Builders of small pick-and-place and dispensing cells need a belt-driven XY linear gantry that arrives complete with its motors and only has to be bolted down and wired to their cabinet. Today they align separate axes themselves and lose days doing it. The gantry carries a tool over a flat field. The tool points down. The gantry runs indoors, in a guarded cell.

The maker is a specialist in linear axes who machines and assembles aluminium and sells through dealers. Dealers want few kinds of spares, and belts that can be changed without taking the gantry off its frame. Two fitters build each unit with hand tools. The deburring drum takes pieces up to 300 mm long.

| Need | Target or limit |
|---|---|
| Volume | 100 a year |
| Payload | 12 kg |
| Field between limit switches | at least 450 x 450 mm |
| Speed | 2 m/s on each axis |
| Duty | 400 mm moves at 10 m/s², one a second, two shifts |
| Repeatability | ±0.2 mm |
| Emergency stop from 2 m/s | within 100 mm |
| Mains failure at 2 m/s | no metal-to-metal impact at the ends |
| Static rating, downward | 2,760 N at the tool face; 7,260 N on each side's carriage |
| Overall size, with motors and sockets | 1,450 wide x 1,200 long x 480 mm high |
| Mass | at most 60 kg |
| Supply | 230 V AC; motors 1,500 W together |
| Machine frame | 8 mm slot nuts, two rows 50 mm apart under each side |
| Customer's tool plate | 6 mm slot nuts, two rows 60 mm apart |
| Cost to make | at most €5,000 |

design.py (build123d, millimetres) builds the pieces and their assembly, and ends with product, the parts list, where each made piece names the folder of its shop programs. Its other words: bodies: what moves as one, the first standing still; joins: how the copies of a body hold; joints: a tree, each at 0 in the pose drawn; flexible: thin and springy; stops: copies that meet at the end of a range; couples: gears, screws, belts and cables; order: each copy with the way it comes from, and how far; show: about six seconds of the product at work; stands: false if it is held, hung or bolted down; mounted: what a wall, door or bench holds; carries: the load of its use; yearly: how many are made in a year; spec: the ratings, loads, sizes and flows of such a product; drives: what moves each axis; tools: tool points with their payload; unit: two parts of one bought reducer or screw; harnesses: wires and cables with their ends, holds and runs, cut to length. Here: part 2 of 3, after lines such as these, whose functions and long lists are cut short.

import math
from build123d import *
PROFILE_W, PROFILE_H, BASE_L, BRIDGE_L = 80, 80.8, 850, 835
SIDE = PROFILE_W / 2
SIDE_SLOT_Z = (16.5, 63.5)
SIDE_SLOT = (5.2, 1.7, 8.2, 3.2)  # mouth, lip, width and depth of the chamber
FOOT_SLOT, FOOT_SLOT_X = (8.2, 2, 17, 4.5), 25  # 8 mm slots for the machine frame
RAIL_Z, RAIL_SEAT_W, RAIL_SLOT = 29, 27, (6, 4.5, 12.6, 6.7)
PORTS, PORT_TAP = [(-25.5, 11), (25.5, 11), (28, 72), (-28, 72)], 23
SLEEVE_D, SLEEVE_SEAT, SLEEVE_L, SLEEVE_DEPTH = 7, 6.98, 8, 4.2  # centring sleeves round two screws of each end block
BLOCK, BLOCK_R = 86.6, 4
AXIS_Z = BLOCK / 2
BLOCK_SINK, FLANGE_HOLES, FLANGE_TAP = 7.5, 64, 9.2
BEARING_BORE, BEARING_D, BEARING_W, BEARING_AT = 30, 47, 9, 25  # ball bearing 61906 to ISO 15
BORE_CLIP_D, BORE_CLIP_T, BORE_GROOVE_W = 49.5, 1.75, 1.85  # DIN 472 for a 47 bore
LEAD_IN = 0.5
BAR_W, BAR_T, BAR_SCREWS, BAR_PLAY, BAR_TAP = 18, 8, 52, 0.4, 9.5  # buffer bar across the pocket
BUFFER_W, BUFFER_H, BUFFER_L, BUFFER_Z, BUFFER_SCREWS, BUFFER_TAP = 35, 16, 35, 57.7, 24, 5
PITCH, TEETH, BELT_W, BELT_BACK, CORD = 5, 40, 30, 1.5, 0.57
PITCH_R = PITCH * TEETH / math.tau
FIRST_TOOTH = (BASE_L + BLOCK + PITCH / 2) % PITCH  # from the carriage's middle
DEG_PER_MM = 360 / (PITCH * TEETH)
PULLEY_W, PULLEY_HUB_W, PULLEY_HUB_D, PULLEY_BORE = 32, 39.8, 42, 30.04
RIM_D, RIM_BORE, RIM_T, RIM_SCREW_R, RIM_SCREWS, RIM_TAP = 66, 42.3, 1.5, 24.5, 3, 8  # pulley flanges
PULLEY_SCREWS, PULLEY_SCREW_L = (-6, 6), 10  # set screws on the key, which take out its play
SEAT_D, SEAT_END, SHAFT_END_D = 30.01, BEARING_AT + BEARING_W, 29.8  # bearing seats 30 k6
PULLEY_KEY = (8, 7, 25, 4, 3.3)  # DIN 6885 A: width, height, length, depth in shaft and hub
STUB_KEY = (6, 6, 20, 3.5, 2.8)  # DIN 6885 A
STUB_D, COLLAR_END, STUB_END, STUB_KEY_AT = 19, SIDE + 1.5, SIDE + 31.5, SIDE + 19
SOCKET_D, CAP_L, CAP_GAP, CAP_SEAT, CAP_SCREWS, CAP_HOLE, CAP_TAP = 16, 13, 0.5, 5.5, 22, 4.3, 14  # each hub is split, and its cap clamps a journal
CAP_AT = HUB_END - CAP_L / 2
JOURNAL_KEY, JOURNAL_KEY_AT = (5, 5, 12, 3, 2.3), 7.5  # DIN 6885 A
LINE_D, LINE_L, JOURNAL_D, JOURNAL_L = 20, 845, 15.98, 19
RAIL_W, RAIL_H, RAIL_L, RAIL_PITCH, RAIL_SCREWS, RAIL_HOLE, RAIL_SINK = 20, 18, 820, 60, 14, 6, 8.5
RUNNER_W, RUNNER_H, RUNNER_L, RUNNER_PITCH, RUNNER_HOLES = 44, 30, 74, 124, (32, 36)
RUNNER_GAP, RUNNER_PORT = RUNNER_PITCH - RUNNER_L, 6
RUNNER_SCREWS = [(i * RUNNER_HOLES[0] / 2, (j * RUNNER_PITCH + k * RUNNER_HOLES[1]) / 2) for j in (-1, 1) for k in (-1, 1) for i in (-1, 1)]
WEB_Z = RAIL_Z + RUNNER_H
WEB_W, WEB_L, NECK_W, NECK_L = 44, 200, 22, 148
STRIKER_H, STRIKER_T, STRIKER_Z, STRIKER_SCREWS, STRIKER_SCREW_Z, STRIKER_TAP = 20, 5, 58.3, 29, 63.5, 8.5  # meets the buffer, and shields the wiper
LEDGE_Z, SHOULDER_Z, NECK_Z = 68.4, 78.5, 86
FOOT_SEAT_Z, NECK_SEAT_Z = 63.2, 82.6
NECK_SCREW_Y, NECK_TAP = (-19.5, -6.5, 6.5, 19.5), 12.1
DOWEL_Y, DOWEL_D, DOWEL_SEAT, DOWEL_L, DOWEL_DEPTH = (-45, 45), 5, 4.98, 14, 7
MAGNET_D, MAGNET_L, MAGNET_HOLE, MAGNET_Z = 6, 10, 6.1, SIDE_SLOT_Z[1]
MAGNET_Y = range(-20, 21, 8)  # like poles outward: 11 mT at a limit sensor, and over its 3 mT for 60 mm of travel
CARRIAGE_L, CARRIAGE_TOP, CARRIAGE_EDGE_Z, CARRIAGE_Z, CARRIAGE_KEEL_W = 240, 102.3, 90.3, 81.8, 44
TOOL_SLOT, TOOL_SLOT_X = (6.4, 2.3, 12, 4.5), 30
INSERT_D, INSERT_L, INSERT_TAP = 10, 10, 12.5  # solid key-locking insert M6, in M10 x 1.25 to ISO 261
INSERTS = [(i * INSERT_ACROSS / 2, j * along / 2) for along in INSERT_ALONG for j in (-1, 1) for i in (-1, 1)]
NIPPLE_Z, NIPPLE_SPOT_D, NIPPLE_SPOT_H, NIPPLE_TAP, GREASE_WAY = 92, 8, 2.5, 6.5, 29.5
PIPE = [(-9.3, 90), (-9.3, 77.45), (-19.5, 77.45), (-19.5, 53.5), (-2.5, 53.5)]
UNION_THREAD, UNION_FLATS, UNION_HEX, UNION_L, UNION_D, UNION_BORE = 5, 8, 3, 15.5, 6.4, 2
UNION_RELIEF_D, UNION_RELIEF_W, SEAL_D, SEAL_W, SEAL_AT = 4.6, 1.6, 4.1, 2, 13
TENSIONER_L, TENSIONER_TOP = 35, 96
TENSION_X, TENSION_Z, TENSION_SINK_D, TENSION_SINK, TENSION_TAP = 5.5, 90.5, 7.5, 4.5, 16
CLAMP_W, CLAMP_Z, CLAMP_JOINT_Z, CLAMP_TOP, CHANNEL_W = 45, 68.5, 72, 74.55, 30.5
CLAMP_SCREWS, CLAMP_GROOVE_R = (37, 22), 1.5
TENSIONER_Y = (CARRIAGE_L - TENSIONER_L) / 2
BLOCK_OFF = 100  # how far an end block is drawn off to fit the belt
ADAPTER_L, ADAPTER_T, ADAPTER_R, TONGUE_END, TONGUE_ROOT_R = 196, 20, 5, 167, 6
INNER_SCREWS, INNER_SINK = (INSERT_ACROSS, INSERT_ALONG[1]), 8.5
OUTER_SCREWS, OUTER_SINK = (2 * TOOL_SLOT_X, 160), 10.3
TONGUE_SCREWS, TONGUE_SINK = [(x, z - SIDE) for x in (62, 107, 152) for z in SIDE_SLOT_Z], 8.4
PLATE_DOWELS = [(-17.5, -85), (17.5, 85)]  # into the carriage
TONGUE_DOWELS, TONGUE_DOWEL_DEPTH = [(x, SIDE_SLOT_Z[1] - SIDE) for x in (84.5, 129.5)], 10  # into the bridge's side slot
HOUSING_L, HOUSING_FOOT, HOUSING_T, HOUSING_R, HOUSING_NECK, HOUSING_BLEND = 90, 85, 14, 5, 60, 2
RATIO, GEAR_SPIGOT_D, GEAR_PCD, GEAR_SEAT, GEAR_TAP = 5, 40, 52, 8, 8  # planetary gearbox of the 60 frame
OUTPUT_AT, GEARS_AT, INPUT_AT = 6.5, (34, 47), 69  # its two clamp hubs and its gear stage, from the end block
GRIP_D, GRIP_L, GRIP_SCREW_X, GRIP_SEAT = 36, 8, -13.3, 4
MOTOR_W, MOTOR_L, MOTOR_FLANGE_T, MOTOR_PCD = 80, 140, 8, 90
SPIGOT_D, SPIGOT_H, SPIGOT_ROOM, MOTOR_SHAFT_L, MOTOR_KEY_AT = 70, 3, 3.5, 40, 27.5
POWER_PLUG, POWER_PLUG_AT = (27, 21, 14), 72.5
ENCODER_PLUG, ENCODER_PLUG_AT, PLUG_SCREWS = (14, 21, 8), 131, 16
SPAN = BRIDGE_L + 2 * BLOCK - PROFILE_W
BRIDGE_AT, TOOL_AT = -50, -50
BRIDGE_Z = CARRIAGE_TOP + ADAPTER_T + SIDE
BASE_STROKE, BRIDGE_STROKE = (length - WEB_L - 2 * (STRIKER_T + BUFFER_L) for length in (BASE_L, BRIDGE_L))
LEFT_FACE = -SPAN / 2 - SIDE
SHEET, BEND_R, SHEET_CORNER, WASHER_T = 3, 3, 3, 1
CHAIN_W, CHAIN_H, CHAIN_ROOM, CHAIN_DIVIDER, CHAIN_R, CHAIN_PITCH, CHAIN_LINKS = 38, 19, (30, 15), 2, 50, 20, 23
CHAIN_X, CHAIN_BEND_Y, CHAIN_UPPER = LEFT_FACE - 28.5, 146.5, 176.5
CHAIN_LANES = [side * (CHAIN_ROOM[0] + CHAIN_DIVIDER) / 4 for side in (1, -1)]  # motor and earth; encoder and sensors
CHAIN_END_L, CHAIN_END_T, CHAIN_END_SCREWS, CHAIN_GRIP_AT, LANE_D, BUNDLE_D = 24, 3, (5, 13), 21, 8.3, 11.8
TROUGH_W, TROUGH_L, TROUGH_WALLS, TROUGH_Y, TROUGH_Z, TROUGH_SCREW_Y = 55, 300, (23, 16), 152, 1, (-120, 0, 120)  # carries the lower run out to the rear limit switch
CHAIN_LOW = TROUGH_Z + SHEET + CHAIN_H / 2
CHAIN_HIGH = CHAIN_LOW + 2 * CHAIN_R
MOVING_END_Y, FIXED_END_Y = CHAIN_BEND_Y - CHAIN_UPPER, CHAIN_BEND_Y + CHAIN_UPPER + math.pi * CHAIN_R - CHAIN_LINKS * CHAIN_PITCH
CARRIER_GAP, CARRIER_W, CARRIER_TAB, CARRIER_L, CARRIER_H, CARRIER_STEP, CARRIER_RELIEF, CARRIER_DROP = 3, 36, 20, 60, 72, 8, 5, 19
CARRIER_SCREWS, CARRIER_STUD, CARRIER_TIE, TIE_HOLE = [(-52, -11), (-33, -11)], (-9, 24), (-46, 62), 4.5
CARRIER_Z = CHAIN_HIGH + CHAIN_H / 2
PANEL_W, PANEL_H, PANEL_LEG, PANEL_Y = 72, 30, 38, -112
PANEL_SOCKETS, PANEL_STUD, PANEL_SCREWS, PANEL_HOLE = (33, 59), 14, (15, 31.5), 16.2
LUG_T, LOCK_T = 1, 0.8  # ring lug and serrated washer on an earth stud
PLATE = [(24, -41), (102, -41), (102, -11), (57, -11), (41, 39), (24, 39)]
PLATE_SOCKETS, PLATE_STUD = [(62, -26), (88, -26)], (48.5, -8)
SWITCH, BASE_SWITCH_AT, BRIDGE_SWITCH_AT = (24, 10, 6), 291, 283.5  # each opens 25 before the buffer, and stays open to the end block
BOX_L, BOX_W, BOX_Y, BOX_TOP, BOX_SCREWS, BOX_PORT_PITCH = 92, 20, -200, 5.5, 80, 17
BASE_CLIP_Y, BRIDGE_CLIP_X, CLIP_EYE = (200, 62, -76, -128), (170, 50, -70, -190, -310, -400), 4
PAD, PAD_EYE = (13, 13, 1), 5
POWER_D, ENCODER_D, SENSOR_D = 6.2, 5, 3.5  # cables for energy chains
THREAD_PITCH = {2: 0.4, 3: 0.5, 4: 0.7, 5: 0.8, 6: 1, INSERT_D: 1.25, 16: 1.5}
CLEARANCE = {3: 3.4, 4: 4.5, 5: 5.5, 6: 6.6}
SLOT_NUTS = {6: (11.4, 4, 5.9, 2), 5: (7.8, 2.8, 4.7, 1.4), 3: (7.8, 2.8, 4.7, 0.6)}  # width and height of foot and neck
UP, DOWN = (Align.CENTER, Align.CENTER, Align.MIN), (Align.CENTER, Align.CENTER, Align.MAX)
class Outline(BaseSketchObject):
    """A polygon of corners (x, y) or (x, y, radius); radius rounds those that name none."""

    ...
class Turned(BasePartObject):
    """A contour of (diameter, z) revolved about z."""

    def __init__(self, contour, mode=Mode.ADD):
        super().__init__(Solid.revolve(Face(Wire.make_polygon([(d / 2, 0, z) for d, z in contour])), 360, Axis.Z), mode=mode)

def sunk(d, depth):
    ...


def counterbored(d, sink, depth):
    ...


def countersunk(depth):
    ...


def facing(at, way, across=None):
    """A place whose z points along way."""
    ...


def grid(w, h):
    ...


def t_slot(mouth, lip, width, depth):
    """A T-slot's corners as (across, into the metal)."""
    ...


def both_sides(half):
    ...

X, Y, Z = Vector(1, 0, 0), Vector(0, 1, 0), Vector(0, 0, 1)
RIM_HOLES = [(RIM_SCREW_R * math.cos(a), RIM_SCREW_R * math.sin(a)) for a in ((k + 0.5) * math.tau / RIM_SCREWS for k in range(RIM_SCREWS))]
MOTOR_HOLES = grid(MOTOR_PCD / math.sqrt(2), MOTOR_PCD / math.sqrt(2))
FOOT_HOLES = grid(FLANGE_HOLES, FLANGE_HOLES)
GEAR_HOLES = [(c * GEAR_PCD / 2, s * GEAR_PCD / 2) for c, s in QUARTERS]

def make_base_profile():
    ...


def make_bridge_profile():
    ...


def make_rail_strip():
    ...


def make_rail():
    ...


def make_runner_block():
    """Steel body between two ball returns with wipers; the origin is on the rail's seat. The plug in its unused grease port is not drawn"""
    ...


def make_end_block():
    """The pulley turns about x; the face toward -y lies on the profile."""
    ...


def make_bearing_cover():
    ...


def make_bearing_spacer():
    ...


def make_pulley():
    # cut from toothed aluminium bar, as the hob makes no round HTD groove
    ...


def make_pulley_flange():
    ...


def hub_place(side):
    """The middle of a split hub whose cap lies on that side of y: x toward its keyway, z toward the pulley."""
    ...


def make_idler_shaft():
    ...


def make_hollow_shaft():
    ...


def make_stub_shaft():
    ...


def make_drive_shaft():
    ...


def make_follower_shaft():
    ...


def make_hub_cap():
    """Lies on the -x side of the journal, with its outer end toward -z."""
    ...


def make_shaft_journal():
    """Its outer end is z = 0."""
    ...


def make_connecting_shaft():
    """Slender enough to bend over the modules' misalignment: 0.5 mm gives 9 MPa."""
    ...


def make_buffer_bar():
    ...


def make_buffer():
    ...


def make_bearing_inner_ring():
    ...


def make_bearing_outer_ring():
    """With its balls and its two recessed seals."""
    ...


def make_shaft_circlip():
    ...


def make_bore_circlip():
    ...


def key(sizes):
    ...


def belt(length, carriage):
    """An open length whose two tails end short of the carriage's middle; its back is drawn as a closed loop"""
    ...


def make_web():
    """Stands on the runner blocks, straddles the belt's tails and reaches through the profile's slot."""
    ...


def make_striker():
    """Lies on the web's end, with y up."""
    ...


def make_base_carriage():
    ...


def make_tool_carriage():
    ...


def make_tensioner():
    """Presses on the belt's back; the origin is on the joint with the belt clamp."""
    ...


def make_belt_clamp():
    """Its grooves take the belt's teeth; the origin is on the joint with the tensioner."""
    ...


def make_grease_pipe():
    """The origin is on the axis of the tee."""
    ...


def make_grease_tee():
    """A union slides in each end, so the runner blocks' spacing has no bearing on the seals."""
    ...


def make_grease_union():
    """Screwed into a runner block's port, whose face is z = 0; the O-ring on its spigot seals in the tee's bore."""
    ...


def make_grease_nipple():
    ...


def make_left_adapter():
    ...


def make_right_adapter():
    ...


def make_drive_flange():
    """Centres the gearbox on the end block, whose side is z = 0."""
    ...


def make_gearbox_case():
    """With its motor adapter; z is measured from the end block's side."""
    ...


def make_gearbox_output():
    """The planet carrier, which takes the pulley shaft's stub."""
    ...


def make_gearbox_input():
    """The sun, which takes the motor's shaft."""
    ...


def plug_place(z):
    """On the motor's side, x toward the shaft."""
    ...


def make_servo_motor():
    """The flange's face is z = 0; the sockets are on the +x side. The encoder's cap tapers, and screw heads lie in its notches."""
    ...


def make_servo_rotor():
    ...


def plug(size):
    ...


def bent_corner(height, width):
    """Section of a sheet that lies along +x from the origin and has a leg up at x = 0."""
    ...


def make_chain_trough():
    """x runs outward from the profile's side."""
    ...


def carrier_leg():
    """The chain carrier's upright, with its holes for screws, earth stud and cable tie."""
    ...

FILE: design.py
def make_chain_carrier():
    with BuildPart() as part:
        with BuildSketch(Plane.XZ):
            Outline(bent_corner(CARRIER_STEP, CARRIER_W))
        extrude(amount=-CARRIER_TAB)
        extrude(Plane.YZ * carrier_leg(), SHEET)
        with Locations(*[(LEFT_FACE - CARRIER_GAP - CHAIN_X, y, SHEET) for y in CHAIN_END_SCREWS]):
            sunk(3, SHEET)
    return part.part


def make_socket_bracket():
    with BuildPart() as part:
        with BuildSketch(Plane.XZ):
            Outline(bent_corner(PANEL_LEG, PANEL_W))
        extrude(amount=PANEL_H / 2, both=True)
        fillet(part.edges().filter_by(Axis.Z).group_by(Axis.X)[-1] + part.edges().filter_by(Axis.X).group_by(Axis.Z)[-1], SHEET_CORNER)
        with Locations(*[(x, 0, SHEET) for x in PANEL_SOCKETS]):
            sunk(PANEL_HOLE, SHEET)
        with Locations((PANEL_STUD, 0, SHEET)):
            sunk(4, SHEET)
        with Locations(*[facing((SHEET, 0, z), X) for z in PANEL_SCREWS]):
            sunk(CLEARANCE[5], SHEET)
    return part.part


def make_socket_plate():
    """The origin is on the pulley's axis."""
    with BuildPart() as part:
        with BuildSketch():
            Outline(PLATE, SHEET_CORNER)
            with Locations(*PLATE_SOCKETS):
                Circle(PANEL_HOLE / 2, mode=Mode.SUBTRACT)
            with Locations(*FOOT_HOLES[1:3]):
                Circle(CLEARANCE[5] / 2, mode=Mode.SUBTRACT)
            with Locations(PLATE_STUD):
                Circle(4 / 2, mode=Mode.SUBTRACT)
        extrude(amount=SHEET)
    return part.part


def make_energy_chain():
    """The origin is the middle of its bend; its hinged links are drawn as one solid"""
    pins = []
    for k in range(CHAIN_LINKS + 1):
        s = k * CHAIN_PITCH - CHAIN_UPPER
        turn = min(max(s / CHAIN_R, 0), math.pi)
        pins.append(Vector(CHAIN_R * math.sin(turn) - abs(s - CHAIN_R * turn), CHAIN_R * math.cos(turn)))
    links = [Pos((a + b) / 2) * Rot(0, 0, math.degrees(math.atan2((b - a).Y, (b - a).X))) for a, b in zip(pins, pins[1:])]
    with BuildPart() as part:
        with BuildSketch(Plane.YZ.offset(CHAIN_ROOM[0] / 2), Plane.YZ.offset(-CHAIN_W / 2)):
            with Locations(*links):
                RectangleRounded(CHAIN_PITCH, CHAIN_H, 4)
            with Locations(*pins[1:-1]):
                Circle(CHAIN_H / 2 - 2)
        extrude(amount=(CHAIN_W - CHAIN_ROOM[0]) / 2)
        with BuildSketch(Plane.YZ), Locations(*links), GridLocations(0, (CHAIN_H + CHAIN_ROOM[1]) / 2, 1, 2):
            Rectangle(CHAIN_PITCH / 2, (CHAIN_H - CHAIN_ROOM[1]) / 2)
        extrude(amount=CHAIN_ROOM[0] / 2, both=True)
        with BuildSketch(Plane.YZ), Locations(*links[::2]):
            Rectangle(CHAIN_PITCH / 2, CHAIN_ROOM[1])
        extrude(amount=CHAIN_DIVIDER / 2, both=True)
    return part.part


def make_chain_end():
    """End link; the chain begins at y = 0. Its strain relief opens, and is drawn shut"""
    with BuildPart() as part:
        Box(CHAIN_W, CHAIN_END_L, CHAIN_H, align=(Align.CENTER, Align.MAX, Align.CENTER))
        with Locations((0, 0, CHAIN_END_T)):
            Box(CHAIN_ROOM[0], 2 * CHAIN_GRIP_AT - CHAIN_END_L, CHAIN_H, align=(Align.CENTER, Align.MAX, Align.CENTER), mode=Mode.SUBTRACT)
        with Locations(*[facing((x, 0, 0), Y) for x in CHAIN_LANES]):
            sunk(LANE_D, CHAIN_END_L)
        with Locations(*[(0, -y, CHAIN_END_T - CHAIN_H / 2) for y in CHAIN_END_SCREWS]):
            countersunk(CHAIN_END_T)
    return part.part


def make_limit_switch():
    with BuildPart() as part:
        Box(*SWITCH, align=UP)
        fillet(part.edges().filter_by(Axis.Z), 1)
        Box(SWITCH[0], SIDE_SLOT[0] - 0.4, 1, align=DOWN)
        with Locations((0, 0, SWITCH[2])):
            countersunk(SWITCH[2] + 1)
    return part.part


def make_sensor_distributor():
    """Four M8 ports toward +y, one M12 socket toward +x."""
    with BuildPart() as part:
        with Locations((0, BOX_TOP - BOX_W / 2, 0)):
            Box(BOX_L, BOX_W, BOX_W, align=UP)
        fillet(part.edges().filter_by(Axis.Z), 2)
        with Locations(facing((BOX_L / 2 + 12, BOX_TOP - BOX_W / 2, BOX_W / 2), X)):
            Cylinder(6, 12, align=DOWN)
            sunk(9.5, 9)
        with Locations(facing((0, BOX_TOP, BOX_W / 2), Y, X)), GridLocations(BOX_PORT_PITCH, 0, 4, 1):
            sunk(8, 7)
        with Locations((0, 0, BOX_W)), GridLocations(BOX_SCREWS, 0, 2, 1):
            counterbored(5, TONGUE_SINK, BOX_W)
    return part.part


def make_feed_through():
    """M12 on both sides of a wall, with an M16 x 1.5 body."""
    with BuildPart() as part:
        with BuildSketch():
            RegularPolygon(9.5, 6, major_radius=False, rotation=30)
        extrude(amount=3)
        with Locations((0, 0, 8)):
            Cylinder(8, 24, align=DOWN)
        with Locations(facing((0, 0, 8), Z), facing((0, 0, -16), -Z)):
            sunk(12, 9)
            Cylinder(4, 9, align=DOWN)
    return part.part


def cable_clip(slot, bundle):
    """Its foot sits in a T-slot that runs along x. Its eye snaps open, and is drawn shut"""
    mouth, lip, width, _ = slot
    with BuildPart() as part:
        with BuildSketch(Plane.YZ):
            Outline([(a, -b) for a, b in t_slot(mouth, lip, width - 1, 1.5)])
            Outline([(-5.5, 0), (5.5, 0), (5.5, CLIP_EYE + bundle / 2 + 1, 3), (-5.5, CLIP_EYE + bundle / 2 + 1, 3)])
            with Locations((0, CLIP_EYE)):
                Circle(bundle / 2, mode=Mode.SUBTRACT)
        extrude(amount=4, both=True)
    return part.part


def adhesive_clip(cable):
    """The cable runs along x. The eye snaps open, and is drawn shut"""
    with BuildPart() as part:
        Box(*PAD, align=UP)
        with BuildSketch(Plane.YZ):
            Outline(both_sides([(cable / 2 + 1, 0), (cable / 2 + 1, PAD_EYE + cable / 2 + 1, 3)]))
            with Locations((0, PAD_EYE)):
                Circle(cable / 2, mode=Mode.SUBTRACT)
        extrude(amount=4, both=True)
    return part.part


# ---------------------------------------------------------------- standard parts
def socket_screw(head, d, length, hexagon):
    """head: its contour from the top down to the shank."""
    tip = min(0.12 * d, 0.6)
    with BuildPart() as part:
        Turned([(0, head[0][1]), *head, (d, tip - length), (d - 2 * tip, -length), (0, -length)])
        with BuildSketch(Plane.XY.offset(head[0][1])):
            RegularPolygon(hexagon / 2, 6, major_radius=False)
        extrude(amount=-0.65 * hexagon, mode=Mode.SUBTRACT)
    return part.part


def cap_screw(d, length):
    head, hexagon = {2: (3.8, 1.5), 4: (7, 3), 5: (8.5, 4), 6: (10, 5)}[d]
    return socket_screw([(0.9 * head, d), (head, 0.9 * d), (head, 0), (d, 0)], d, length, hexagon)


def button_screw(d, length):
    return socket_screw([(0.9 * d, 0.55 * d), (1.7 * d, 0.22 * d), (1.9 * d, 0.08 * d), (1.9 * d, 0), (d, 0)], d, length, {3: 2, 4: 2.5, 5: 3}[d])


def countersunk_screw(length):
    return socket_screw([(6.72, 0), (3, -1.86)], 3, length, 2)


def set_screw(length):
    return socket_screw([(5, 0)], 5, length, 2.5)


def nut(d, flats, height):
    with BuildPart() as part:
        with BuildSketch():
            RegularPolygon(flats / 2, 6, major_radius=False)
            Circle(d / 2, mode=Mode.SUBTRACT)
        extrude(amount=height)
    return part.part


def slot_nut(d):
    """Lies along x under the lips of a slot, with its neck between them."""
    width, thick, neck_w, neck_h = SLOT_NUTS[d]
    with BuildPart() as part:
        Box(16, width, thick, align=DOWN)
        chamfer(part.edges().filter_by(Axis.X), 0.3)
        Box(16, neck_w, neck_h, align=UP)
        Hole(d / 2)
    return part.part


def sleeve(d, bore, length, edge=0):
    with BuildPart() as part:
        Cylinder(d / 2, length, align=UP)
        if edge:
            chamfer(part.edges().filter_by(GeomType.CIRCLE), edge)
        Hole(bore / 2)
    return part.part


def pin(d, length, edge):
    with BuildPart() as part:
        Cylinder(d / 2, length, align=UP)
        chamfer(part.edges().filter_by(GeomType.CIRCLE), edge)
    return part.part


# ---------------------------------------------------------------- places
def each(places, *inner):
    return [place * spot for place in places for spot in inner]


def pick(places, *which):
    return [places[k] for k in which]


def key_place(sizes, d, z):
    return facing((d / 2 - sizes[3], 0, z), X, Z)


def pair(z):
    """Both sides of a pulley, z outward."""
    return Pos(0, 0, z), FLIP * Pos(0, 0, z)


def on_left_side(y, slot):
    return facing((LEFT_FACE, y, SIDE_SLOT_Z[slot]), -X, -Y)


FLIP, ABOUT = Rot(180, 0, 0), Rot(0, 0, 180)
MODULES = [Pos(-SPAN / 2, 0, 0), Pos(SPAN / 2, 0, 0), facing((0, BRIDGE_AT + SIDE, BRIDGE_Z), -Y, -Z)]  # left, right, bridge
LENGTHS, POSES = (BASE_L, BASE_L, BRIDGE_L), (BRIDGE_AT, BRIDGE_AT, TOOL_AT)
CARRIAGES = [m * Pos(0, y, 0) * Rot(0, 0, a) for m, y, a in zip(MODULES, POSES, (180, 0, 0))]
TENSIONERS = [m * Pos(0, y, 0) * turn * Pos(0, TENSIONER_Y, CLAMP_JOINT_Z) for m, y in zip(MODULES, POSES) for turn in (ABOUT, Pos())]
BLOCKS = [m * turn * Pos(0, (n + BLOCK) / 2, AXIS_Z) for m, n in zip(MODULES, LENGTHS) for turn in (ABOUT, Pos())]
MESH = [(FIRST_TOOTH + end * y - (n + BLOCK) / 2) % PITCH * DEG_PER_MM for n, y in zip(LENGTHS, POSES) for end in (-1, 1)]
SHAFTS = [b * Rot(-a, 0, 0) * facing((0, 0, 0), X * side, Z) for b, a, side in zip(BLOCKS, MESH, (-1, -1, 1, 1, 1, 1))]
SHAFT_NAMES = ["Stub shaft-1", "Follower shaft-1", "Idler shaft-1", "Drive shaft-1", "Stub shaft-2", "Hollow shaft-1"]
DRIVEN = (3, 4)
COVERS = [(k, side) for k in range(6) for side in (0, 1) if side or k not in DRIVEN]
RIMS = each(SHAFTS, *pair(PULLEY_W / 2))
BARS = each(BLOCKS, facing((0, BAR_T - AXIS_Z, BUFFER_Z - AXIS_Z), -Y, X))
TEES = each(CARRIAGES, facing((0, 0, PIPE[-1][1]), Y, X))
STRIKERS = each(CARRIAGES, *[turn * facing((0, WEB_L / 2, STRIKER_Z), Y, -X) for turn in (ABOUT, Pos())])
UNIONS = each(TEES, *pair(-RUNNER_GAP / 2))
HUBS = [SHAFTS[1] * hub_place(1), SHAFTS[3] * hub_place(-1)]
LINE = HUBS[1] * Pos(0, 0, CAP_AT - SPAN / 2)
JOURNALS = each([LINE], *pair(LINE_L / 2))
HOUSINGS = each(pick(BLOCKS, *DRIVEN), facing((SIDE, 0, 0), X, Z))
ROTORS = each(HOUSINGS, Pos(0, 0, HOUSING_L))
MOTORS = [ROTORS[0], ROTORS[1] * ABOUT]
OUTPUTS = each(pick(SHAFTS, *DRIVEN), Pos(0, 0, SIDE))
GRIPS = [place * Pos(0, 0, z) for d in (0, 1) for place, z in ((OUTPUTS[d], OUTPUT_AT), (HOUSINGS[d], INPUT_AT))]
POWER_PLUGS, ENCODER_PLUGS = each(MOTORS, plug_place(POWER_PLUG_AT)), each(MOTORS, plug_place(ENCODER_PLUG_AT))
ADAPTERS = [Pos(side * SPAN / 2, BRIDGE_AT, CARRIAGE_TOP) * turn for side, turn in ((-1, Pos()), (1, ABOUT))]
TONGUE_SPOTS = each(ADAPTERS, *[Pos(x, y, ADAPTER_T) * FLIP for x, y in TONGUE_SCREWS])
SWITCHES = [on_left_side(-BASE_SWITCH_AT, 1) * ABOUT, on_left_side(BASE_SWITCH_AT, 1)]
SWITCHES += [MODULES[2] * facing((SIDE, end * BRIDGE_SWITCH_AT, SIDE_SLOT_Z[1]), X, Y * -end) for end in (-1, 1)]
CARRIER = Pos(LEFT_FACE - CARRIER_GAP, MOVING_END_Y, CARRIER_Z)
CHAIN_ENDS = [Pos(CHAIN_X, FIXED_END_Y, CHAIN_LOW), Pos(CHAIN_X, MOVING_END_Y, CHAIN_HIGH) * Rot(0, 180, 0)]
PANEL = facing((LEFT_FACE, PANEL_Y, SIDE_SLOT_Z[0]), -Y, -X)
SOCKET_PLATE = BLOCKS[3] * facing((-SIDE - SHEET, 0, 0), X, Y)
SOCKETS = [SOCKET_PLATE * Pos(x, y, SHEET) for x, y in PLATE_SOCKETS] + [PANEL * Pos(x, 0, 0) * FLIP for x in PANEL_SOCKETS]
STUDS = [PANEL * Pos(PANEL_STUD, 0, SHEET) * FLIP, CARRIER * facing((0, *CARRIER_STUD), -X), SOCKET_PLATE * Pos(*PLATE_STUD, SHEET) * FLIP]
DISTRIBUTOR = on_left_side(BOX_Y, 0)
SHEET_SPOTS = [on_left_side(y, 0) for y in [TROUGH_Y + y for y in TROUGH_SCREW_Y] + [PANEL_Y - z for z in PANEL_SCREWS]]
BOX_SPOTS = [DISTRIBUTOR * Pos(side * BOX_SCREWS / 2, 0, 0) for side in (-1, 1)]
BASE_CLIPS = [on_left_side(y, 1) for y in BASE_CLIP_Y]
BRIDGE_CLIPS = [MODULES[2] * facing((FOOT_SLOT_X, y, 0), -Z, -Y) for y in BRIDGE_CLIP_X]
PADS = {"Encoder clip-1": ("Gearbox case-1", MOTORS[0] * facing((5, -MOTOR_W / 2, -HOUSING_T / 2), -Y, Z)),
        "Encoder clip-2": ("Gearbox case-2", MOTORS[1] * plug_place(-HOUSING_T / 2) * Pos(0, 24, 0)),
        "Power clip-1": ("Gearbox case-2", MOTORS[1] * plug_place(-HOUSING_T / 2) * Pos(0, 4, 0)),
        "Sensor clip-1": ("Drive flange-2", HOUSINGS[1] * ABOUT * facing((HOUSING_FOOT / 2, 5, HOUSING_T / 2), X, Y))}
UNDER_LIPS = Pos(0, 0, -SIDE_SLOT[1])

if __name__ == "__main__":
    def copies(places, piece):
        return [place * piece for place in places]

    assembly = Compound(children=[
        *copies(MODULES[:2], make_base_profile()),  # Base profile
        MODULES[2] * make_bridge_profile(),  # Bridge profile-1
        *copies(each(MODULES, Pos(0, 0, RAIL_Z - RAIL_SLOT[1])), make_rail_strip()),  # Rail nut strip
        *copies(each(MODULES, Pos(0, 0, RAIL_Z)), make_rail()),  # Rail
        *copies(each(each(MODULES, Pos(0, 0, RAIL_Z + RAIL_H - RAIL_SINK)), *GridLocations(0, RAIL_PITCH, 1, RAIL_SCREWS)), cap_screw(5, 20)),  # Rail screw
        *copies(each(MODULES[:2], Pos(0, 0, AXIS_Z)), belt(BASE_L, BRIDGE_AT)),  # Base belt
        MODULES[2] * Pos(0, 0, AXIS_Z) * belt(BRIDGE_L, TOOL_AT),  # Bridge belt-1

        *copies(BLOCKS, make_end_block()),  # End block
        *copies(each(BLOCKS, *[facing((x, AXIS_Z - BLOCK_SINK, z - AXIS_Z), Y) for x, z in PORTS]), cap_screw(5, 100)),  # Block screw
        *copies(each(BLOCKS, *[facing((x, SLEEVE_DEPTH - AXIS_Z, z - AXIS_Z), -Y) for x, z in PORTS[::2]]), sleeve(SLEEVE_D, 5.3, SLEEVE_L, LEAD_IN)),  # Centring sleeve
        *copies(SHAFTS, make_pulley()),  # Pulley
        *copies(RIMS, make_pulley_flange()),  # Pulley flange
        *copies(each(RIMS, *[Pos(x, y, RIM_T) for x, y in RIM_HOLES]), button_screw(3, 8)),  # Flange screw
        *copies(pick(SHAFTS, 0, 4), make_stub_shaft()),  # Stub shaft
        SHAFTS[1] * make_follower_shaft(),  # Follower shaft-1
        SHAFTS[2] * make_idler_shaft(),  # Idler shaft-1
        SHAFTS[3] * make_drive_shaft(),  # Drive shaft-1
        SHAFTS[5] * make_hollow_shaft(),  # Hollow shaft-1
        *copies(each(SHAFTS, key_place(PULLEY_KEY, BEARING_BORE, 0)), key(PULLEY_KEY)),  # Pulley key
        *copies(each(SHAFTS, *[key_place(PULLEY_KEY, BEARING_BORE, z) * Pos(0, 0, PULLEY_KEY[1] + PULLEY_SCREW_L) for z in PULLEY_SCREWS]), set_screw(PULLEY_SCREW_L)),  # Pulley set screw
        *copies(each(SHAFTS, *pair(PULLEY_HUB_W / 2)), make_bearing_spacer()),  # Bearing spacer
        *copies(each(SHAFTS, *pair(SEAT_END)), make_shaft_circlip()),  # Shaft circlip
        *copies(each(SHAFTS, *pair(BEARING_AT)), make_bearing_inner_ring()),  # Bearing inner ring
        *copies(each(SHAFTS, *pair(BEARING_AT)), make_bearing_outer_ring()),  # Bearing outer ring
        *copies(each(SHAFTS, *pair(BEARING_AT - BORE_CLIP_T)), make_bore_circlip()),  # Bore circlip
        *copies([SHAFTS[k] * pair(SIDE)[side] * FLIP for k, side in COVERS], make_bearing_cover()),  # Bearing cover
        *copies(BARS, make_buffer_bar()),  # Buffer bar
        *copies(each(BARS, *[Pos(side * BAR_SCREWS / 2, 0, BAR_T) for side in (-1, 1)]), countersunk_screw(16)),  # Bar screw
        *copies(each(BARS, Pos(0, 0, BAR_T)), make_buffer()),  # Buffer
        *copies(each(BARS, *[Pos(side * BUFFER_SCREWS / 2, 0, 0) * FLIP for side in (-1, 1)]), countersunk_screw(12)),  # Buffer screw

        *copies(each(CARRIAGES, *[Pos(0, end * RUNNER_PITCH / 2, RAIL_Z) for end in (-1, 1)]), make_runner_block()),  # Runner block
        *copies(each(CARRIAGES, Pos(0, 0, WEB_Z)), make_web()),  # Web
        *copies(each(CARRIAGES, *[Pos(x, y, FOOT_SEAT_Z) for x, y in RUNNER_SCREWS]), cap_screw(5, 10)),  # Runner screw
        *copies(each(CARRIAGES, *[Pos(0, y, NECK_SEAT_Z) * FLIP for y in NECK_SCREW_Y]), cap_screw(6, 14)),  # Web screw
        *copies(each(CARRIAGES, *[Pos(0, y, NECK_Z + DOWEL_DEPTH - DOWEL_L) for y in DOWEL_Y])
                + each(ADAPTERS, *[Pos(x, y, DOWEL_DEPTH - DOWEL_L) for x, y in PLATE_DOWELS], *[Pos(x, y, ADAPTER_T - TONGUE_DOWEL_DEPTH) for x, y in TONGUE_DOWELS]), pin(DOWEL_D, DOWEL_L, 0.5)),  # Dowel
        *copies(STRIKERS, make_striker()),  # Striker
        *copies(each(STRIKERS, *[Pos(side * STRIKER_SCREWS / 2, STRIKER_SCREW_Z - STRIKER_Z, STRIKER_T) for side in (-1, 1)]), countersunk_screw(12)),  # Striker screw
        *copies(each(CARRIAGES[:2], Pos(0, 0, CARRIAGE_TOP)), make_base_carriage()),  # Base carriage
        CARRIAGES[2] * Pos(0, 0, CARRIAGE_TOP) * make_tool_carriage(),  # Tool carriage-1
        *copies(each(CARRIAGES[:2], *[Pos(x, y, CARRIAGE_TOP - 0.5) * FLIP for x, y in INSERTS]), sleeve(INSERT_D, 6, INSERT_L)),  # Thread insert
        *copies(each(CARRIAGES, facing((NIPPLE_SPOT_H - SIDE, 0, NIPPLE_Z), -X)), make_grease_nipple()),  # Grease nipple
        *copies(each(CARRIAGES, Pos(0, 0, PIPE[-1][1])), make_grease_pipe()),  # Grease pipe
        *copies(TEES, make_grease_tee()),  # Grease tee
        *copies(UNIONS, make_grease_union()),  # Grease union
        *copies(each(UNIONS, Pos(0, 0, SEAL_AT)), Torus(2.75, 0.75)),  # Grease seal
        *copies(each(pick(CARRIAGES, 0, 2), *[facing((WEB_W / 2, y, MAGNET_Z), -X) for y in MAGNET_Y]), pin(MAGNET_D, MAGNET_L, 0.2)),  # Magnet
        *copies(TENSIONERS, make_tensioner()),  # Tensioner
        *copies(TENSIONERS, make_belt_clamp()),  # Belt clamp
        *copies(each(TENSIONERS, *[Pos(x, y, CLAMP_Z - CLAMP_JOINT_Z) * FLIP for x, y in grid(*CLAMP_SCREWS)]), countersunk_screw(8)),  # Clamp screw
        *copies(each(TENSIONERS, *[facing((side * TENSION_X, TENSIONER_L / 2 - TENSION_SINK, TENSION_Z - CLAMP_JOINT_Z), Y) for side in (-1, 1)]), cap_screw(4, 50)),  # Tension screw

        LINE * make_connecting_shaft(),  # Connecting shaft-1
        *copies(JOURNALS, make_shaft_journal()),  # Shaft journal
        *copies(each(JOURNALS, key_place(JOURNAL_KEY, SOCKET_D, -JOURNAL_KEY_AT)), key(JOURNAL_KEY)),  # Journal key

        *copies(HUBS, make_hub_cap()),  # Hub cap
        *copies(each(HUBS, *[facing((-CAP_SEAT, side * CAP_SCREWS / 2, 0), -X) for side in (-1, 1)]), cap_screw(4, 12)),  # Hub screw
        ADAPTERS[0] * make_left_adapter(),  # Left adapter plate-1
        ADAPTERS[1] * make_right_adapter(),  # Right adapter plate-1
        *copies(each(ADAPTERS, *[Pos(x, y, ADAPTER_T - INNER_SINK) for x, y in grid(*INNER_SCREWS)]), cap_screw(6, 20)),  # Insert screw
        *copies(each(ADAPTERS, *[Pos(x, y, ADAPTER_T - OUTER_SINK) for x, y in grid(*OUTER_SCREWS)]), cap_screw(6, 16)),  # Adapter screw
        *copies(each(ADAPTERS, *[Pos(x, y, -TOOL_SLOT[1]) * Rot(0, 0, 90) for x, y in grid(*OUTER_SCREWS)]), slot_nut(6)),  # Slot nut M6
        *copies(each(TONGUE_SPOTS, Pos(0, 0, ADAPTER_T - TONGUE_SINK)), cap_screw(5, 16)),  # Bridge screw
        *copies(each(TONGUE_SPOTS + SHEET_SPOTS + BOX_SPOTS, UNDER_LIPS), slot_nut(5)),  # Slot nut M5

        *copies([place * key_place(STUB_KEY, STUB_D, z) for k, rotor in zip(DRIVEN, ROTORS) for place, z in ((SHAFTS[k], STUB_KEY_AT), (rotor, -MOTOR_KEY_AT))], key(STUB_KEY)),  # Drive key
        *copies(HOUSINGS, make_drive_flange()),  # Drive flange
        *copies(each(HOUSINGS, *[Pos(x, y, HOUSING_T) for x, y in FOOT_HOLES]), cap_screw(5, 22)),  # Housing screw
        *copies(HOUSINGS, make_gearbox_case()),  # Gearbox case
        *copies(OUTPUTS, make_gearbox_output()),  # Gearbox output
        *copies(HOUSINGS, make_gearbox_input()),  # Gearbox input
        *copies(each(GRIPS, facing((GRIP_SCREW_X, -GRIP_SEAT, 0), -Y)), cap_screw(4, 12)),  # Gearbox clamp screw
        *copies(each(HOUSINGS, *[Pos(x, y, GEAR_SEAT) * FLIP for x, y in GEAR_HOLES]), cap_screw(5, 12)),  # Gearbox screw
        *copies(MOTORS, make_servo_motor()),  # Servo motor
        *copies(ROTORS, make_servo_rotor()),  # Servo rotor
        *copies(each(MOTORS, *[Pos(x, y, MOTOR_FLANGE_T) for x, y in MOTOR_HOLES]), cap_screw(6, 20)),  # Motor screw
        *copies(POWER_PLUGS, plug(POWER_PLUG)),  # Power plug
        *copies(ENCODER_PLUGS, plug(ENCODER_PLUG)),  # Encoder plug
        *copies(each(POWER_PLUGS + ENCODER_PLUGS, *[Pos(0, side * PLUG_SCREWS / 2, 6) for side in (-1, 1)]), cap_screw(2, 10)),  # Plug screw

        Pos(LEFT_FACE, TROUGH_Y, TROUGH_Z) * ABOUT * make_chain_trough(),  # Chain trough-1
        CARRIER * ABOUT * make_chain_carrier(),  # Chain carrier-1
        *copies([CARRIER * facing((0, y, z), X) for y, z in CARRIER_SCREWS], sleeve(10, 5.3, CARRIER_GAP)),  # Carrier spacer
        *copies([CARRIER * facing((-SHEET, y, z), -X) for y, z in CARRIER_SCREWS], button_screw(5, 16)),  # Carrier screw
        Pos(CHAIN_X, CHAIN_BEND_Y, CHAIN_LOW + CHAIN_R) * make_energy_chain(),  # Energy chain-1
        *copies(CHAIN_ENDS, make_chain_end()),  # Chain end
        *copies(each(CHAIN_ENDS, *[Pos(0, -y, CHAIN_END_T - CHAIN_H / 2) for y in CHAIN_END_SCREWS]), countersunk_screw(6)),  # Chain screw
        PANEL * make_socket_bracket(),  # Socket bracket-1
        SOCKET_PLATE * make_socket_plate(),  # Socket plate-1
        *copies(each(SHEET_SPOTS, Pos(0, 0, SHEET)), sleeve(10, 5.3, WASHER_T)),  # Sheet washer
        *copies(each(SHEET_SPOTS, Pos(0, 0, SHEET + WASHER_T)), button_screw(5, 8)),  # Sheet screw
        *copies([SOCKET_PLATE * Pos(x, y, 0) * FLIP for x, y in FOOT_HOLES[1:3]], button_screw(5, 10)),  # Plate screw
        *copies(SOCKETS[::2], make_feed_through()),  # Power socket
        *copies(SOCKETS[1::2], make_feed_through()),  # Encoder socket
        *copies(each(SOCKETS, Pos(0, 0, -SHEET) * FLIP * Rot(0, 0, 30)), nut(16, 19, 3)),  # Socket nut
        *copies(each(STUDS, FLIP), button_screw(4, 12)),  # Earth stud
        *copies(each(STUDS, Pos(0, 0, SHEET + LUG_T)), sleeve(8, 4.3, LOCK_T)),  # Earth washer
        *copies(each(STUDS, Pos(0, 0, SHEET + LUG_T + LOCK_T)), nut(4, 7, 3.2)),  # Earth nut
        DISTRIBUTOR * make_sensor_distributor(),  # Sensor distributor-1
        *copies(each(BOX_SPOTS, Pos(0, 0, BOX_W - TONGUE_SINK)), cap_screw(5, 16)),  # Distributor screw
        *copies(SWITCHES, make_limit_switch()),  # Limit sensor
        *copies(each(SWITCHES, Pos(0, 0, SWITCH[2])), countersunk_screw(10)),  # Sensor screw
        *copies(each(SWITCHES, UNDER_LIPS), slot_nut(3)),  # Slot nut M3
        *copies(BASE_CLIPS[:2], cable_clip(SIDE_SLOT, SENSOR_D)),  # Side clip
        *copies(BASE_CLIPS[2:], cable_clip(SIDE_SLOT, 7.3)),  # Side bundle clip
        *copies(BRIDGE_CLIPS[:4], cable_clip(FOOT_SLOT, SENSOR_D)),  # Bridge clip
        *copies(BRIDGE_CLIPS[4:], cable_clip(FOOT_SLOT, 2 * SENSOR_D)),  # Bridge bundle clip
        *copies([PADS[f"Encoder clip-{n}"][1] for n in (1, 2)], adhesive_clip(ENCODER_D)),  # Encoder clip
        PADS["Power clip-1"][1] * adhesive_clip(POWER_D),  # Power clip-1
        PADS["Sensor clip-1"][1] * adhesive_clip(2 * SENSOR_D),  # Sensor clip-1
    ])


# ---------------------------------------------------------------- product
def ids(name, count, *batches):
    """The names of a piece's copies, which come in batches of count."""
    return [f"{name}-{batch * count + k + 1}" for batch in batches or (0,) for k in range(count)]


def point(place, *at):
    return [round(v, 2) for v in (place * Pos(*at)).position]


def way(place, direction):
    return [round(v, 4) + 0.0 for v in (place * Pos(direction)).position - place.position]


def put(names, direction=None, travel=40, place=Pos()):
    step = {"put": [names] if isinstance(names, str) else names}
    return step if direction is None else {**step, "from": way(place, direction), "travel": travel}


def group(name, steps, *motion):
    return [{"group": name, "steps": steps}, put("@" + name, *motion)]


def placed(steps):
    """The copies that these steps put."""
    return [name for step in steps for name in (step["put"] if "put" in step else placed(step["steps"])) if not name.startswith("@")]


def thread(d, start, end, male=False):
    return {"male": male, "d": d, "pitch": THREAD_PITCH[d], "from": list(start), "to": list(end)}


def made(folder, material, finish):
    return {"folder": folder, "material": material, "finish": finish}


def bought(name, material, finish, grams, *threads):
    return {"bought": name, "material": material, "finish": finish, "grams": grams, **({"threads": list(threads)} if threads else {})}


def covers_of(k):
    return [(f"Bearing cover-{n + 1}", side) for n, (block, side) in enumerate(COVERS) if block == k]


def turning(k):
    """What turns with pulley k."""
    counts = {"Pulley": 1, "Pulley flange": 2, "Flange screw": 2 * RIM_SCREWS, "Pulley key": 1, "Pulley set screw": 2, "Bearing spacer": 2, "Shaft circlip": 2, "Bearing inner ring": 2}
    names = [SHAFT_NAMES[k]] + [c for name, n in counts.items() for c in ids(name, n, k)]
    if k in DRIVEN:
        d = DRIVEN.index(k)
        names += ids("Gearbox output", 1, d) + ids("Drive key", 1, 2 * d) + ids("Gearbox clamp screw", 1, 2 * d)
    return names


def spinning(d):
    """What turns with the rotor of servo d."""
    return ids("Servo rotor", 1, d) + ids("Gearbox input", 1, d) + ids("Drive key", 1, 2 * d + 1) + ids("Gearbox clamp screw", 1, 2 * d + 1)


def standing(k):
    """What stands still in end block k."""
    counts = {"End block": 1, "Block screw": 4, "Centring sleeve": 2, "Bearing outer ring": 2, "Bore circlip": 2, "Buffer bar": 1, "Bar screw": 2, "Buffer": 1, "Buffer screw": 2}
    return [c for name, n in counts.items() for c in ids(name, n, k)] + [name for name, _ in covers_of(k)]


CARRIAGE_NAMES = ["Base carriage-1", "Base carriage-2", "Tool carriage-1"]
PROFILE_NAMES = ["Base profile-1", "Base profile-2", "Bridge profile-1"]
BELT_NAMES = ["Base belt-1", "Base belt-2", "Bridge belt-1"]
ADAPTER_NAMES = ["Left adapter plate-1", "Right adapter plate-1"]
MAGNETS = [ids("Magnet", len(MAGNET_Y), 0), [], ids("Magnet", len(MAGNET_Y), 1)]
SIDE_CLIP_NAMES = ids("Side clip", 2) + ids("Side bundle clip", 2)
BRIDGE_CLIP_NAMES = ids("Bridge clip", 4) + ids("Bridge bundle clip", 2)


def sliding(m):
    """What slides with the carriage of module m."""
    counts = {"Runner block": 2, "Web": 1, "Runner screw": 8, "Web screw": 4, "Dowel": 2, "Grease nipple": 1, "Grease pipe": 1, "Grease tee": 1, "Grease seal": 2,
              "Grease union": 2, "Striker": 2, "Striker screw": 4, "Tensioner": 2, "Belt clamp": 2, "Clamp screw": 8, "Tension screw": 4}
    return [CARRIAGE_NAMES[m]] + MAGNETS[m] + [c for name, n in counts.items() for c in ids(name, n, m)]


def block_steps(k):
    """With the covers and the shaft's circlips off, the shaft is pressed out to either side, and takes one bearing with it."""
    shaft, block, sides = SHAFTS[k], BLOCKS[k], ((2 * k, Z), (2 * k + 1, -Z))
    pulley = [put(ids("Pulley", 1, k)), put(ids("Pulley set screw", 2, k), X, 20, shaft)]
    for n, out in sides:
        pulley += [put(ids("Pulley flange", 1, n), out, 20, shaft), put(ids("Flange screw", RIM_SCREWS, n), out, 20, shaft)]
    steps = [put(ids("End block", 1, k)), put(ids("Centring sleeve", 2, k), -Y, 15, block), *group(f"pulley {k + 1}", pulley, -Y, 90, block),
             *group(f"pulley shaft {k + 1}", [put(SHAFT_NAMES[k]), put(ids("Pulley key", 1, k), X, 20, shaft)], Z, 110, shaft)]
    for n, out in sides:
        stack = [ids("Bore circlip", 1, n), ids("Bearing spacer", 1, n), ids("Bearing inner ring", 1, n) + ids("Bearing outer ring", 1, n), ids("Shaft circlip", 1, n)]
        steps += [put(names, out, 60, shaft) for names in stack]
    # The pulley is now turned until its set screws face the pocket's mouth, and they are tightened.
    steps += [put(name, sides[side][1], 50, shaft) for name, side in covers_of(k)]
    stop = [put(ids("Buffer bar", 1, k)), put(ids("Buffer", 1, k), -Y, 20, block), put(ids("Buffer screw", 2, k), Y, 20, block)]
    return steps + [*group(f"buffer {k + 1}", stop, -Y, 30, block), put(ids("Bar screw", 2, k), -Y, 60, block)]


def carriage_steps(m):
    at, ends = CARRIAGES[m], (2 * m, 2 * m + 1)
    steps = [put(ids("Grease tee", 1, m)), put(ids("Grease pipe", 1, m), -X, 20, at)]
    for n in ends:
        steps += group(f"union {n + 1}", [put(ids("Grease union", 1, n)), put(ids("Grease seal", 1, n), Z, 10, UNIONS[n])], -Z, 15, UNIONS[n])
    # Both runner blocks are pushed against the web's datum edge as their screws are tightened.
    slide = [put(ids("Web", 1, m)), put(ids("Dowel", 2, m), Z, 20, at), *([put(MAGNETS[m], X, 20, at)] if MAGNETS[m] else []),
             put(ids("Runner block", 2, m), -Z, 30, at), put(ids("Runner screw", 8, m), Z, 40, at), put(CARRIAGE_NAMES[m], Z, 30, at), put(ids("Web screw", 4, m), -Z, 70, at)]
    # The unions are pushed back into the tee while the runner blocks pass, and are then screwed out into their ports with thread sealant.
    pushed_back = {f"{name}-{n + 1}": way(UNIONS[n], Z * (UNION_THREAD + 0.3)) for name in ("Grease union", "Grease seal") for n in ends}
    steps += [{"group": f"slide {m + 1}", "steps": slide}, {**put(f"@slide {m + 1}", Z, 70, at), "aside": pushed_back}, put(ids("Grease nipple", 1, m), -X, 20, at)]
    steps += [put(ids(name, count, n), Z, 40, STRIKERS[n]) for n in ends for name, count in (("Striker", 1), ("Striker screw", 2))]
    return steps + ([put(ids("Thread insert", 8, m), Z, 20), put(ids("Slot nut M6", 4, m), Y, CARRIAGE_L)] if m < 2 else [])


def module_steps(m, in_slots):
    at, length, ends = MODULES[m], LENGTHS[m], (2 * m, 2 * m + 1)
    # The rail is pushed against its groove's datum flank as its screws are tightened, from the middle outward.
    steps = [put(PROFILE_NAMES[m]), put(ids("Rail nut strip", 1, m), Y, length, at), put(ids("Rail", 1, m), Z, 60, at), put(ids("Rail screw", RAIL_SCREWS, m), Z, 70, at)]
    steps += [put(names, Y, length, at) for names in in_slots] + group(f"carriage {m + 1}", carriage_steps(m), Y, 620, at)
    for k in ends:
        steps += group(f"end block {k + 1}", block_steps(k), Y, BLOCK_OFF, BLOCKS[k])
    # The end blocks are still loose, and are drawn off while the belt is led through the return cavity and round their pulleys.
    # Each tail is clamped in the open, between block and profile; its tensioner then enters the profile's end, and the block is pushed home on its sleeves.
    # A belt is changed in the same way, with the profile left on its frame.
    steps.append({"put": [BELT_NAMES[m]], "in_place": "threaded"})
    for k, end in zip(ends, (-1, 1)):
        out = (length + BLOCK_OFF) / 2 - end * POSES[m] - TENSIONER_Y
        opened = {name: way(BLOCKS[k], Y * (BLOCK_OFF * (name in standing(k) + turning(k)) - out)) for name in placed(steps) if name != BELT_NAMES[m]}
        steps += [{**put(ids(name, count, k), side, 20, at), "aside": opened} for name, count, side in (("Tensioner", 1, Z), ("Belt clamp", 1, -Z), ("Clamp screw", 4, -Z))]
    steps += [put(ids("Block screw", 4, k), Y, 110, BLOCKS[k]) for k in ends]
    # Each of the three belts is drawn to 1100 N; the same screws shift one base carriage against the other, which phases the two belts.
    return steps + [put(ids("Tension screw", 2, k), Y, 60, TENSIONERS[k]) for k in ends]


def adapter_steps(n):
    return group(f"adapter {n + 1}", [put(ADAPTER_NAMES[n]), put(ids("Dowel", 2, 3 + 2 * n), -Z, 20), put(ids("Dowel", 2, 4 + 2 * n), Z, 20)], -Z)


def drive_steps(d):
    at, case = MOTORS[d], HOUSINGS[d]
    gearbox = [put([f"Gearbox {part}-{d + 1}" for part in ("case", "output", "input")]), *[put(ids("Gearbox clamp screw", 1, n), -Y, 40, GRIPS[n]) for n in (2 * d, 2 * d + 1)],
               put(ids("Drive flange", 1, d), -Z, 30, case), put(ids("Gearbox screw", 4, d), -Z, 30, case)]
    servo = [put(ids("Servo motor", 1, d) + ids("Servo rotor", 1, d)), put(ids("Drive key", 1, 2 * d + 1), X, 15, case)]
    # Both clamp screws are tightened through their holes once the flanges are fast. The two plugs come on their cables
    return [put(ids("Drive key", 1, 2 * d), X, 15, OUTPUTS[d]), *group(f"gearbox {d + 1}", gearbox, Z, 40, at),
            *[{"put": ids("Housing screw", 2, 2 * d + n), "path": [way(case, Z * 25), way(case, Y * out)]} for n, out in enumerate((-40, 40))],
            *group(f"servo {d + 1}", servo, Z, 70, at), put(ids("Motor screw", 4, d), Z, 160, at),
            put(ids("Power plug", 1, d) + ids("Encoder plug", 1, d), X, 20, at), put(ids("Plug screw", 2, d, d + 2), X, 30, at)]


def socket_steps(n):
    at = SOCKETS[2 * n]
    return [put(ids("Power socket", 1, n), Z, 30, at), put(ids("Socket nut", 1, 2 * n), -Z, 20, at), put(ids("Encoder socket", 1, n), Z, 30, at), put(ids("Socket nut", 1, 2 * n + 1), -Z, 20, at)]


ORDER = [
    *module_steps(0, [ids("Slot nut M5", 19)[12:], ids("Slot nut M3", 2, 0) + SIDE_CLIP_NAMES]),
    *group("right module", module_steps(1, []), Z, 60),
    # The journals are TIG-welded in a jig that holds their keyways in line; the shaft is then straightened, polished and plated.
    *group("connecting shaft", [put("Connecting shaft-1"), *[put(ids("Shaft journal", 1, n), Z, 20, at) for n, at in enumerate(JOURNALS)], put(ids("Journal key", 2), X, 15, LINE)], -X, 60, LINE),
    put(ids("Hub cap", 2), -X, 30, LINE), put(ids("Hub screw", 4), -X, 30, LINE),
    *group("bridge", [*module_steps(2, [ids("Slot nut M5", 12) + ids("Slot nut M3", 2, 1), BRIDGE_CLIP_NAMES]),
                      *adapter_steps(0), *adapter_steps(1), put(ids("Bridge screw", 12), -Z),
                      put(ids("Limit sensor", 2, 1), -Z), put(ids("Sensor screw", 2, 1), -Z)], Z, 60),
    put(ids("Insert screw", 8) + ids("Adapter screw", 8), Z, 110),
    *drive_steps(0), *drive_steps(1),
    put(ids("Limit sensor", 2, 0), -X), put(ids("Sensor screw", 2, 0), -X),
    put("Chain trough-1", -X), put(ids("Sheet washer", 3), -X, 20), put(ids("Sheet screw", 3), -X, 20),
    *group("socket bracket", [put("Socket bracket-1"), put("Earth stud-1", -Y, 50)], -X), *[put(ids(name, 5)[3:], -X, 80) for name in ("Sheet washer", "Sheet screw")], *socket_steps(1),
    put("Sensor distributor-1", -X), put(ids("Distributor screw", 2), -X),
    *group("socket plate", [put("Socket plate-1"), put("Earth stud-3", X, 20), *socket_steps(0)], -X), put(ids("Plate screw", 2), -X),
    *group("energy chain", [put(["Energy chain-1"] + ids("Chain end", 2)), *group("chain carrier", [put("Chain carrier-1"), put("Earth stud-2", X, 20)], Z, 20),
                            put(ids("Chain screw", 2, 1), -Z, 25)], Z, 250),
    put(ids("Chain screw", 2, 0), Z, 25), put(ids("Carrier spacer", 2), Z, 110), put(ids("Carrier screw", 2), -X),
    *[put(name, Z, 15, at) for name, (_, at) in PADS.items()], *[put(ids(name, 1, k), Z, 15, at) for k, at in enumerate(STUDS) for name in ("Earth washer", "Earth nut")],
]


def motor_ends(d):
    """Both plugs on servo d, and the sockets at the base where its cables end."""
    return {"power": {"on": f"Servo motor-{d + 1}", "drawn": f"Power plug-{d + 1}", "by": "push-pull 4", "at": point(POWER_PLUGS[d], POWER_PLUG[0] / 2, 4, 5), "out": way(MOTORS[d], -Z), "amps": 8, "mm2": 0.75},
            "encoder": {"on": f"Servo motor-{d + 1}", "drawn": f"Encoder plug-{d + 1}", "by": "push-pull 9", "at": point(ENCODER_PLUGS[d], ENCODER_PLUG[0] / 2, 4, 4), "out": way(MOTORS[d], -Z)},
            "power out": {"on": f"Power socket-{d + 1}", "by": "M12 power 4", "at": point(SOCKETS[2 * d], 0, 0, 8), "out": way(SOCKETS[2 * d], Z)},
            "encoder out": {"on": f"Encoder socket-{d + 1}", "by": "M12 8", "at": point(SOCKETS[2 * d + 1], 0, 0, 8), "out": way(SOCKETS[2 * d], Z)}}


def motor_cables(axis):
    power = (("U", "brown", 4.8), ("V", "black", 4.8), ("W", "grey", 4.8))
    encoder = (("+5V", "red", 0.15), ("0V", "blue", 0.15), ("DATA+", "green", 0.02), ("DATA-", "yellow", 0.02), ("BAT+", "pink", 0.01), ("BAT-", "grey", 0.01))
    cores = [[[f"{axis} {net}", str(k + 1), str(k + 1), colour, amps] for k, (net, colour, amps) in enumerate(cable)] for cable in (power, encoder)]
    return [{"kind": "4x0.5 screened robot cable 600 V", "d": POWER_D, "from": "power", "to": "power out", "cores": cores[0] + [["PE", "4", "4", "green-yellow", 0]]},
            {"kind": "6x0.14 screened robot cable, twisted pairs", "d": ENCODER_D, "from": "encoder", "to": "encoder out", "cores": cores[1]}]


def limit_ends(k):
    return {f"limit {k + 1}": {"on": f"Limit sensor-{k + 1}", "by": "lead", "at": point(SWITCHES[k], SWITCH[0] / 2, 0, SWITCH[2] / 2), "out": way(SWITCHES[k], X)},
            f"port {k + 1}": {"on": "Sensor distributor-1", "by": "M8 3", "at": point(DISTRIBUTOR, (1.5 - k) * BOX_PORT_PITCH, BOX_TOP, BOX_W / 2), "out": [0, 0, 1], "keyed": "numbered sleeve"}}


def limit_cable(k):
    return {"kind": "3x0.14 robot cable", "d": SENSOR_D, "from": f"limit {k + 1}", "to": f"port {k + 1}",
            "cores": [["+24V", "1", "1", "brown", 0.03], ["0V", "3", "3", "blue", 0.03], [("X MIN", "X MAX", "Y MIN", "Y MAX")[k], "4", "4", "black", 0.01]]}


def earth_end(k, out):
    return {"on": f"Earth stud-{k + 1}", "by": "ring M4", "at": point(STUDS[k], 0, 0, SHEET), "out": out, "row": way(STUDS[k], Z)}


def clip_hold(name, at, eye=CLIP_EYE):
    return {"by": name, "at": point(at, 0, 0, eye), "along": way(at, X)}


def pad_hold(name):
    return clip_hold(name, PADS[name][1], PAD_EYE)


def clip_run(name, places):
    """Straight from clip to clip along a slot."""
    return [f"{name} 1"] + [item for k, (a, b) in enumerate(zip(places, places[1:])) for item in (a - b + 0.5, f"{name} {k + 2}")]


# Supplies, all from the control cabinet, which also holds the PLC, the motors' overload protection, the safety relay and the emergency stop:
#   X amplifier, 3 x 230 V, 4.8 A (14 A peak)  -> Power socket-1   -> Servo motor-1; its 5 V, 0.15 A encoder input -> Encoder socket-1
#   Y amplifier, 3 x 230 V, 4.8 A (14 A peak)  -> Power socket-2   -> energy chain -> Servo motor-2; its encoder input -> Encoder socket-2
#   24 V, 0.12 A, and four PLC inputs          -> Sensor distributor-1 -> Limit sensor-1 to -4 (the last two through the chain)
#   protective earth                           -> Earth stud-1 on the left module -> energy chain -> Earth stud-2 on the bridge; a second lead -> Earth stud-3 on the right module
# The emergency stop is of category 1 (SS1): both amplifiers brake at peak torque, within 75 mm from full speed, and the relay takes their torque off 0.2 s later.
# An open limit sensor starts the same braking. Without mains the amplifiers' dynamic brakes short the windings, and the buffers alone can stop either axis.
HARNESSES = [
    {"name": "X motor power", "ends": {k: v for k, v in motor_ends(0).items() if "power" in k}, "cables": motor_cables("X")[:1],
     "runs": [["power", 230, [625, 495, 84], [600, 528, 55], [545, 532, 18], "power out"]]},
    {"name": "X motor encoder", "ends": {k: v for k, v in motor_ends(0).items() if "encoder" in k}, "cables": motor_cables("X")[1:], "holds": {"motor": pad_hold("Encoder clip-1")},
     "runs": [["encoder", 162, [684, 484, 87], [645, 513, 68], "motor", 134, "encoder out"]]},
    {"name": "Right earth", "after": "Sensor clip-1", "ends": {"stud": earth_end(2, [0, 0.6, 0.8]), "cabinet": {"by": "open", "at": [385, 585, 3], "out": [0.6, -0.8, 0]}},
     "wires": [["PE", "stud.1", "cabinet.1", "2.5 mm2 flex green-yellow"]], "runs": [["stud", 95, "cabinet"]]},
    {"name": "Front limit", "ends": limit_ends(0), "cables": [limit_cable(0)], "runs": [["limit 1", 64, "port 1"]]},
    {"name": "Bridge", "after": "Sensor clip-1",
     "ends": {**motor_ends(1), **limit_ends(1), **limit_ends(2), **limit_ends(3),
              "frame earth": earth_end(0, [0, 0, 1]), "bridge earth": earth_end(1, [0, 0.6, 0.8])},
     "holds": {**{f"side {k + 1}": clip_hold(*clip) for k, clip in enumerate(zip(SIDE_CLIP_NAMES, BASE_CLIPS))},
               **{f"back {k + 1}": clip_hold(*clip) for k, clip in enumerate(zip(BRIDGE_CLIP_NAMES, BRIDGE_CLIPS))},
               **{f"{name} {n + 1}": {"by": f"Chain end-{k + 1}", "at": point(Pos(x, 0, 0) * CHAIN_ENDS[k], 0, -CHAIN_GRIP_AT, 0), "along": [0, 1, 0]}
                  for k, name in enumerate(("fixed end", "moving end")) for n, x in enumerate(CHAIN_LANES)},
               "power clip": pad_hold("Power clip-1"), "encoder clip": pad_hold("Encoder clip-2"), "sensor clip": pad_hold("Sensor clip-1"),
               "carrier": {"tie": "Chain carrier-1", "at": point(CARRIER, -SHEET - BUNDLE_D / 2 - 0.3, *CARRIER_TIE), "along": [0, -0.8, -0.6]}},
     "runs": [["power", 66.5, "power clip", 149, [-487, -8, 244], [-511, -42, 210], "carrier"],
              ["encoder", 138, [-482, -9, 375], "encoder clip", 143, [-500, -10, 245], [-517, -44, 210], "carrier"],
              ["limit 4", 143, [240, -50, 118], [222, -8, 120], *clip_run("back", BRIDGE_CLIP_X), 110, "sensor clip", 121, [-503, -7, 207], [-515, -44, 202], "carrier"],
              ["limit 3", 135, [-248, -48, 118], [-262, -7, 121], "back 5"],
              ["bridge earth", 90, [-513, -26, 180], [-514, -50, 196], "carrier"],
              ["carrier", 103, [-519, -91, 149], "moving end 1"], ["carrier", 107, [-529, -91, 148], "moving end 2"],
              *[{"via": [f"moving end {n}", CHAIN_LINKS * CHAIN_PITCH + 2 * CHAIN_GRIP_AT, f"fixed end {n}"], "chain": True, "in": "Energy chain-1"} for n in (1, 2)],
              ["fixed end 1", 59, "power out"], ["fixed end 2", 70, "encoder out"], ["fixed end 1", 134, [-517, -60, 30], [-518, -95, 46], "frame earth"],
              ["fixed end 2", 104, "side 3"], ["limit 2", 80, *clip_run("side", BASE_CLIP_Y)],
              ["side 4", 92, "port 2"], ["side 4", 74, "port 3"], ["side 4", 57.5, "port 4"]],
     "wires": [["PE", "frame earth.1", "bridge earth.1", "1.5 mm2 flex green-yellow"]],
     "cables": motor_cables("Y") + [limit_cable(k) for k in (1, 2, 3)]},
]

EXTRUDED, MACHINED, SHAFT_STEEL, WELDED_STEEL, SHEET_STEEL = "aluminium 6063-T6", "aluminium 6061-T6", "steel C45", "structural steel S355", "galvanised steel DX51D"
BRACKET_STEEL = "structural steel S355"  # the cold-forming grade S355MC, which bends on one thickness
NON_MAGNETIC = "stainless steel 316"  # for what lies between the magnets and a limit sensor
CLEAR, BLACK = "aluminium", "#38383a anodised"
SERVO = "AC servo motor 750 W 230 V, 80 frame, 2.39 Nm, 3000 rpm, with absolute encoder"
GEARBOX = "planetary gearbox 60, 5:1, 40 Nm, 6000 rpm, keyed clamp hubs of bore 19, adapter for an 80 frame"
BEARING = "ball bearing 61906-2RS C3 30x47x9"
CHAIN = "energy chain 15 x 30 with dividers, R50, 23 links, with end links"
MOTOR_NM, MOTOR_RPM, EFFICIENCY = (2.39, 7.16), 3000, 0.96
RATED, PEAK = (round(1000 * torque * RATIO * EFFICIENCY / PITCH_R) for torque in MOTOR_NM)
SPEED = MOTOR_RPM / 60 / RATIO * PITCH * TEETH
PULLEY_JOINTS = ["left idler", "X drive", "right idler", "X drive", "Y drive", "Y idler"]
X_RANGE = [-BASE_STROKE / 2 - BRIDGE_AT, BASE_STROKE / 2 - BRIDGE_AT]
Y_RANGE = [-BRIDGE_STROKE / 2 - TOOL_AT, BRIDGE_STROKE / 2 - TOOL_AT]
TOOL_POINT, PAYLOAD = point(CARRIAGES[2], 0, 0, CARRIAGE_TOP), 12

product = {
    "name": "Belt-driven XY linear gantry, 80 x 80 modules",
    "yearly": 100,
    "pieces": {
        "Base profile": made("base_profile", EXTRUDED, CLEAR),
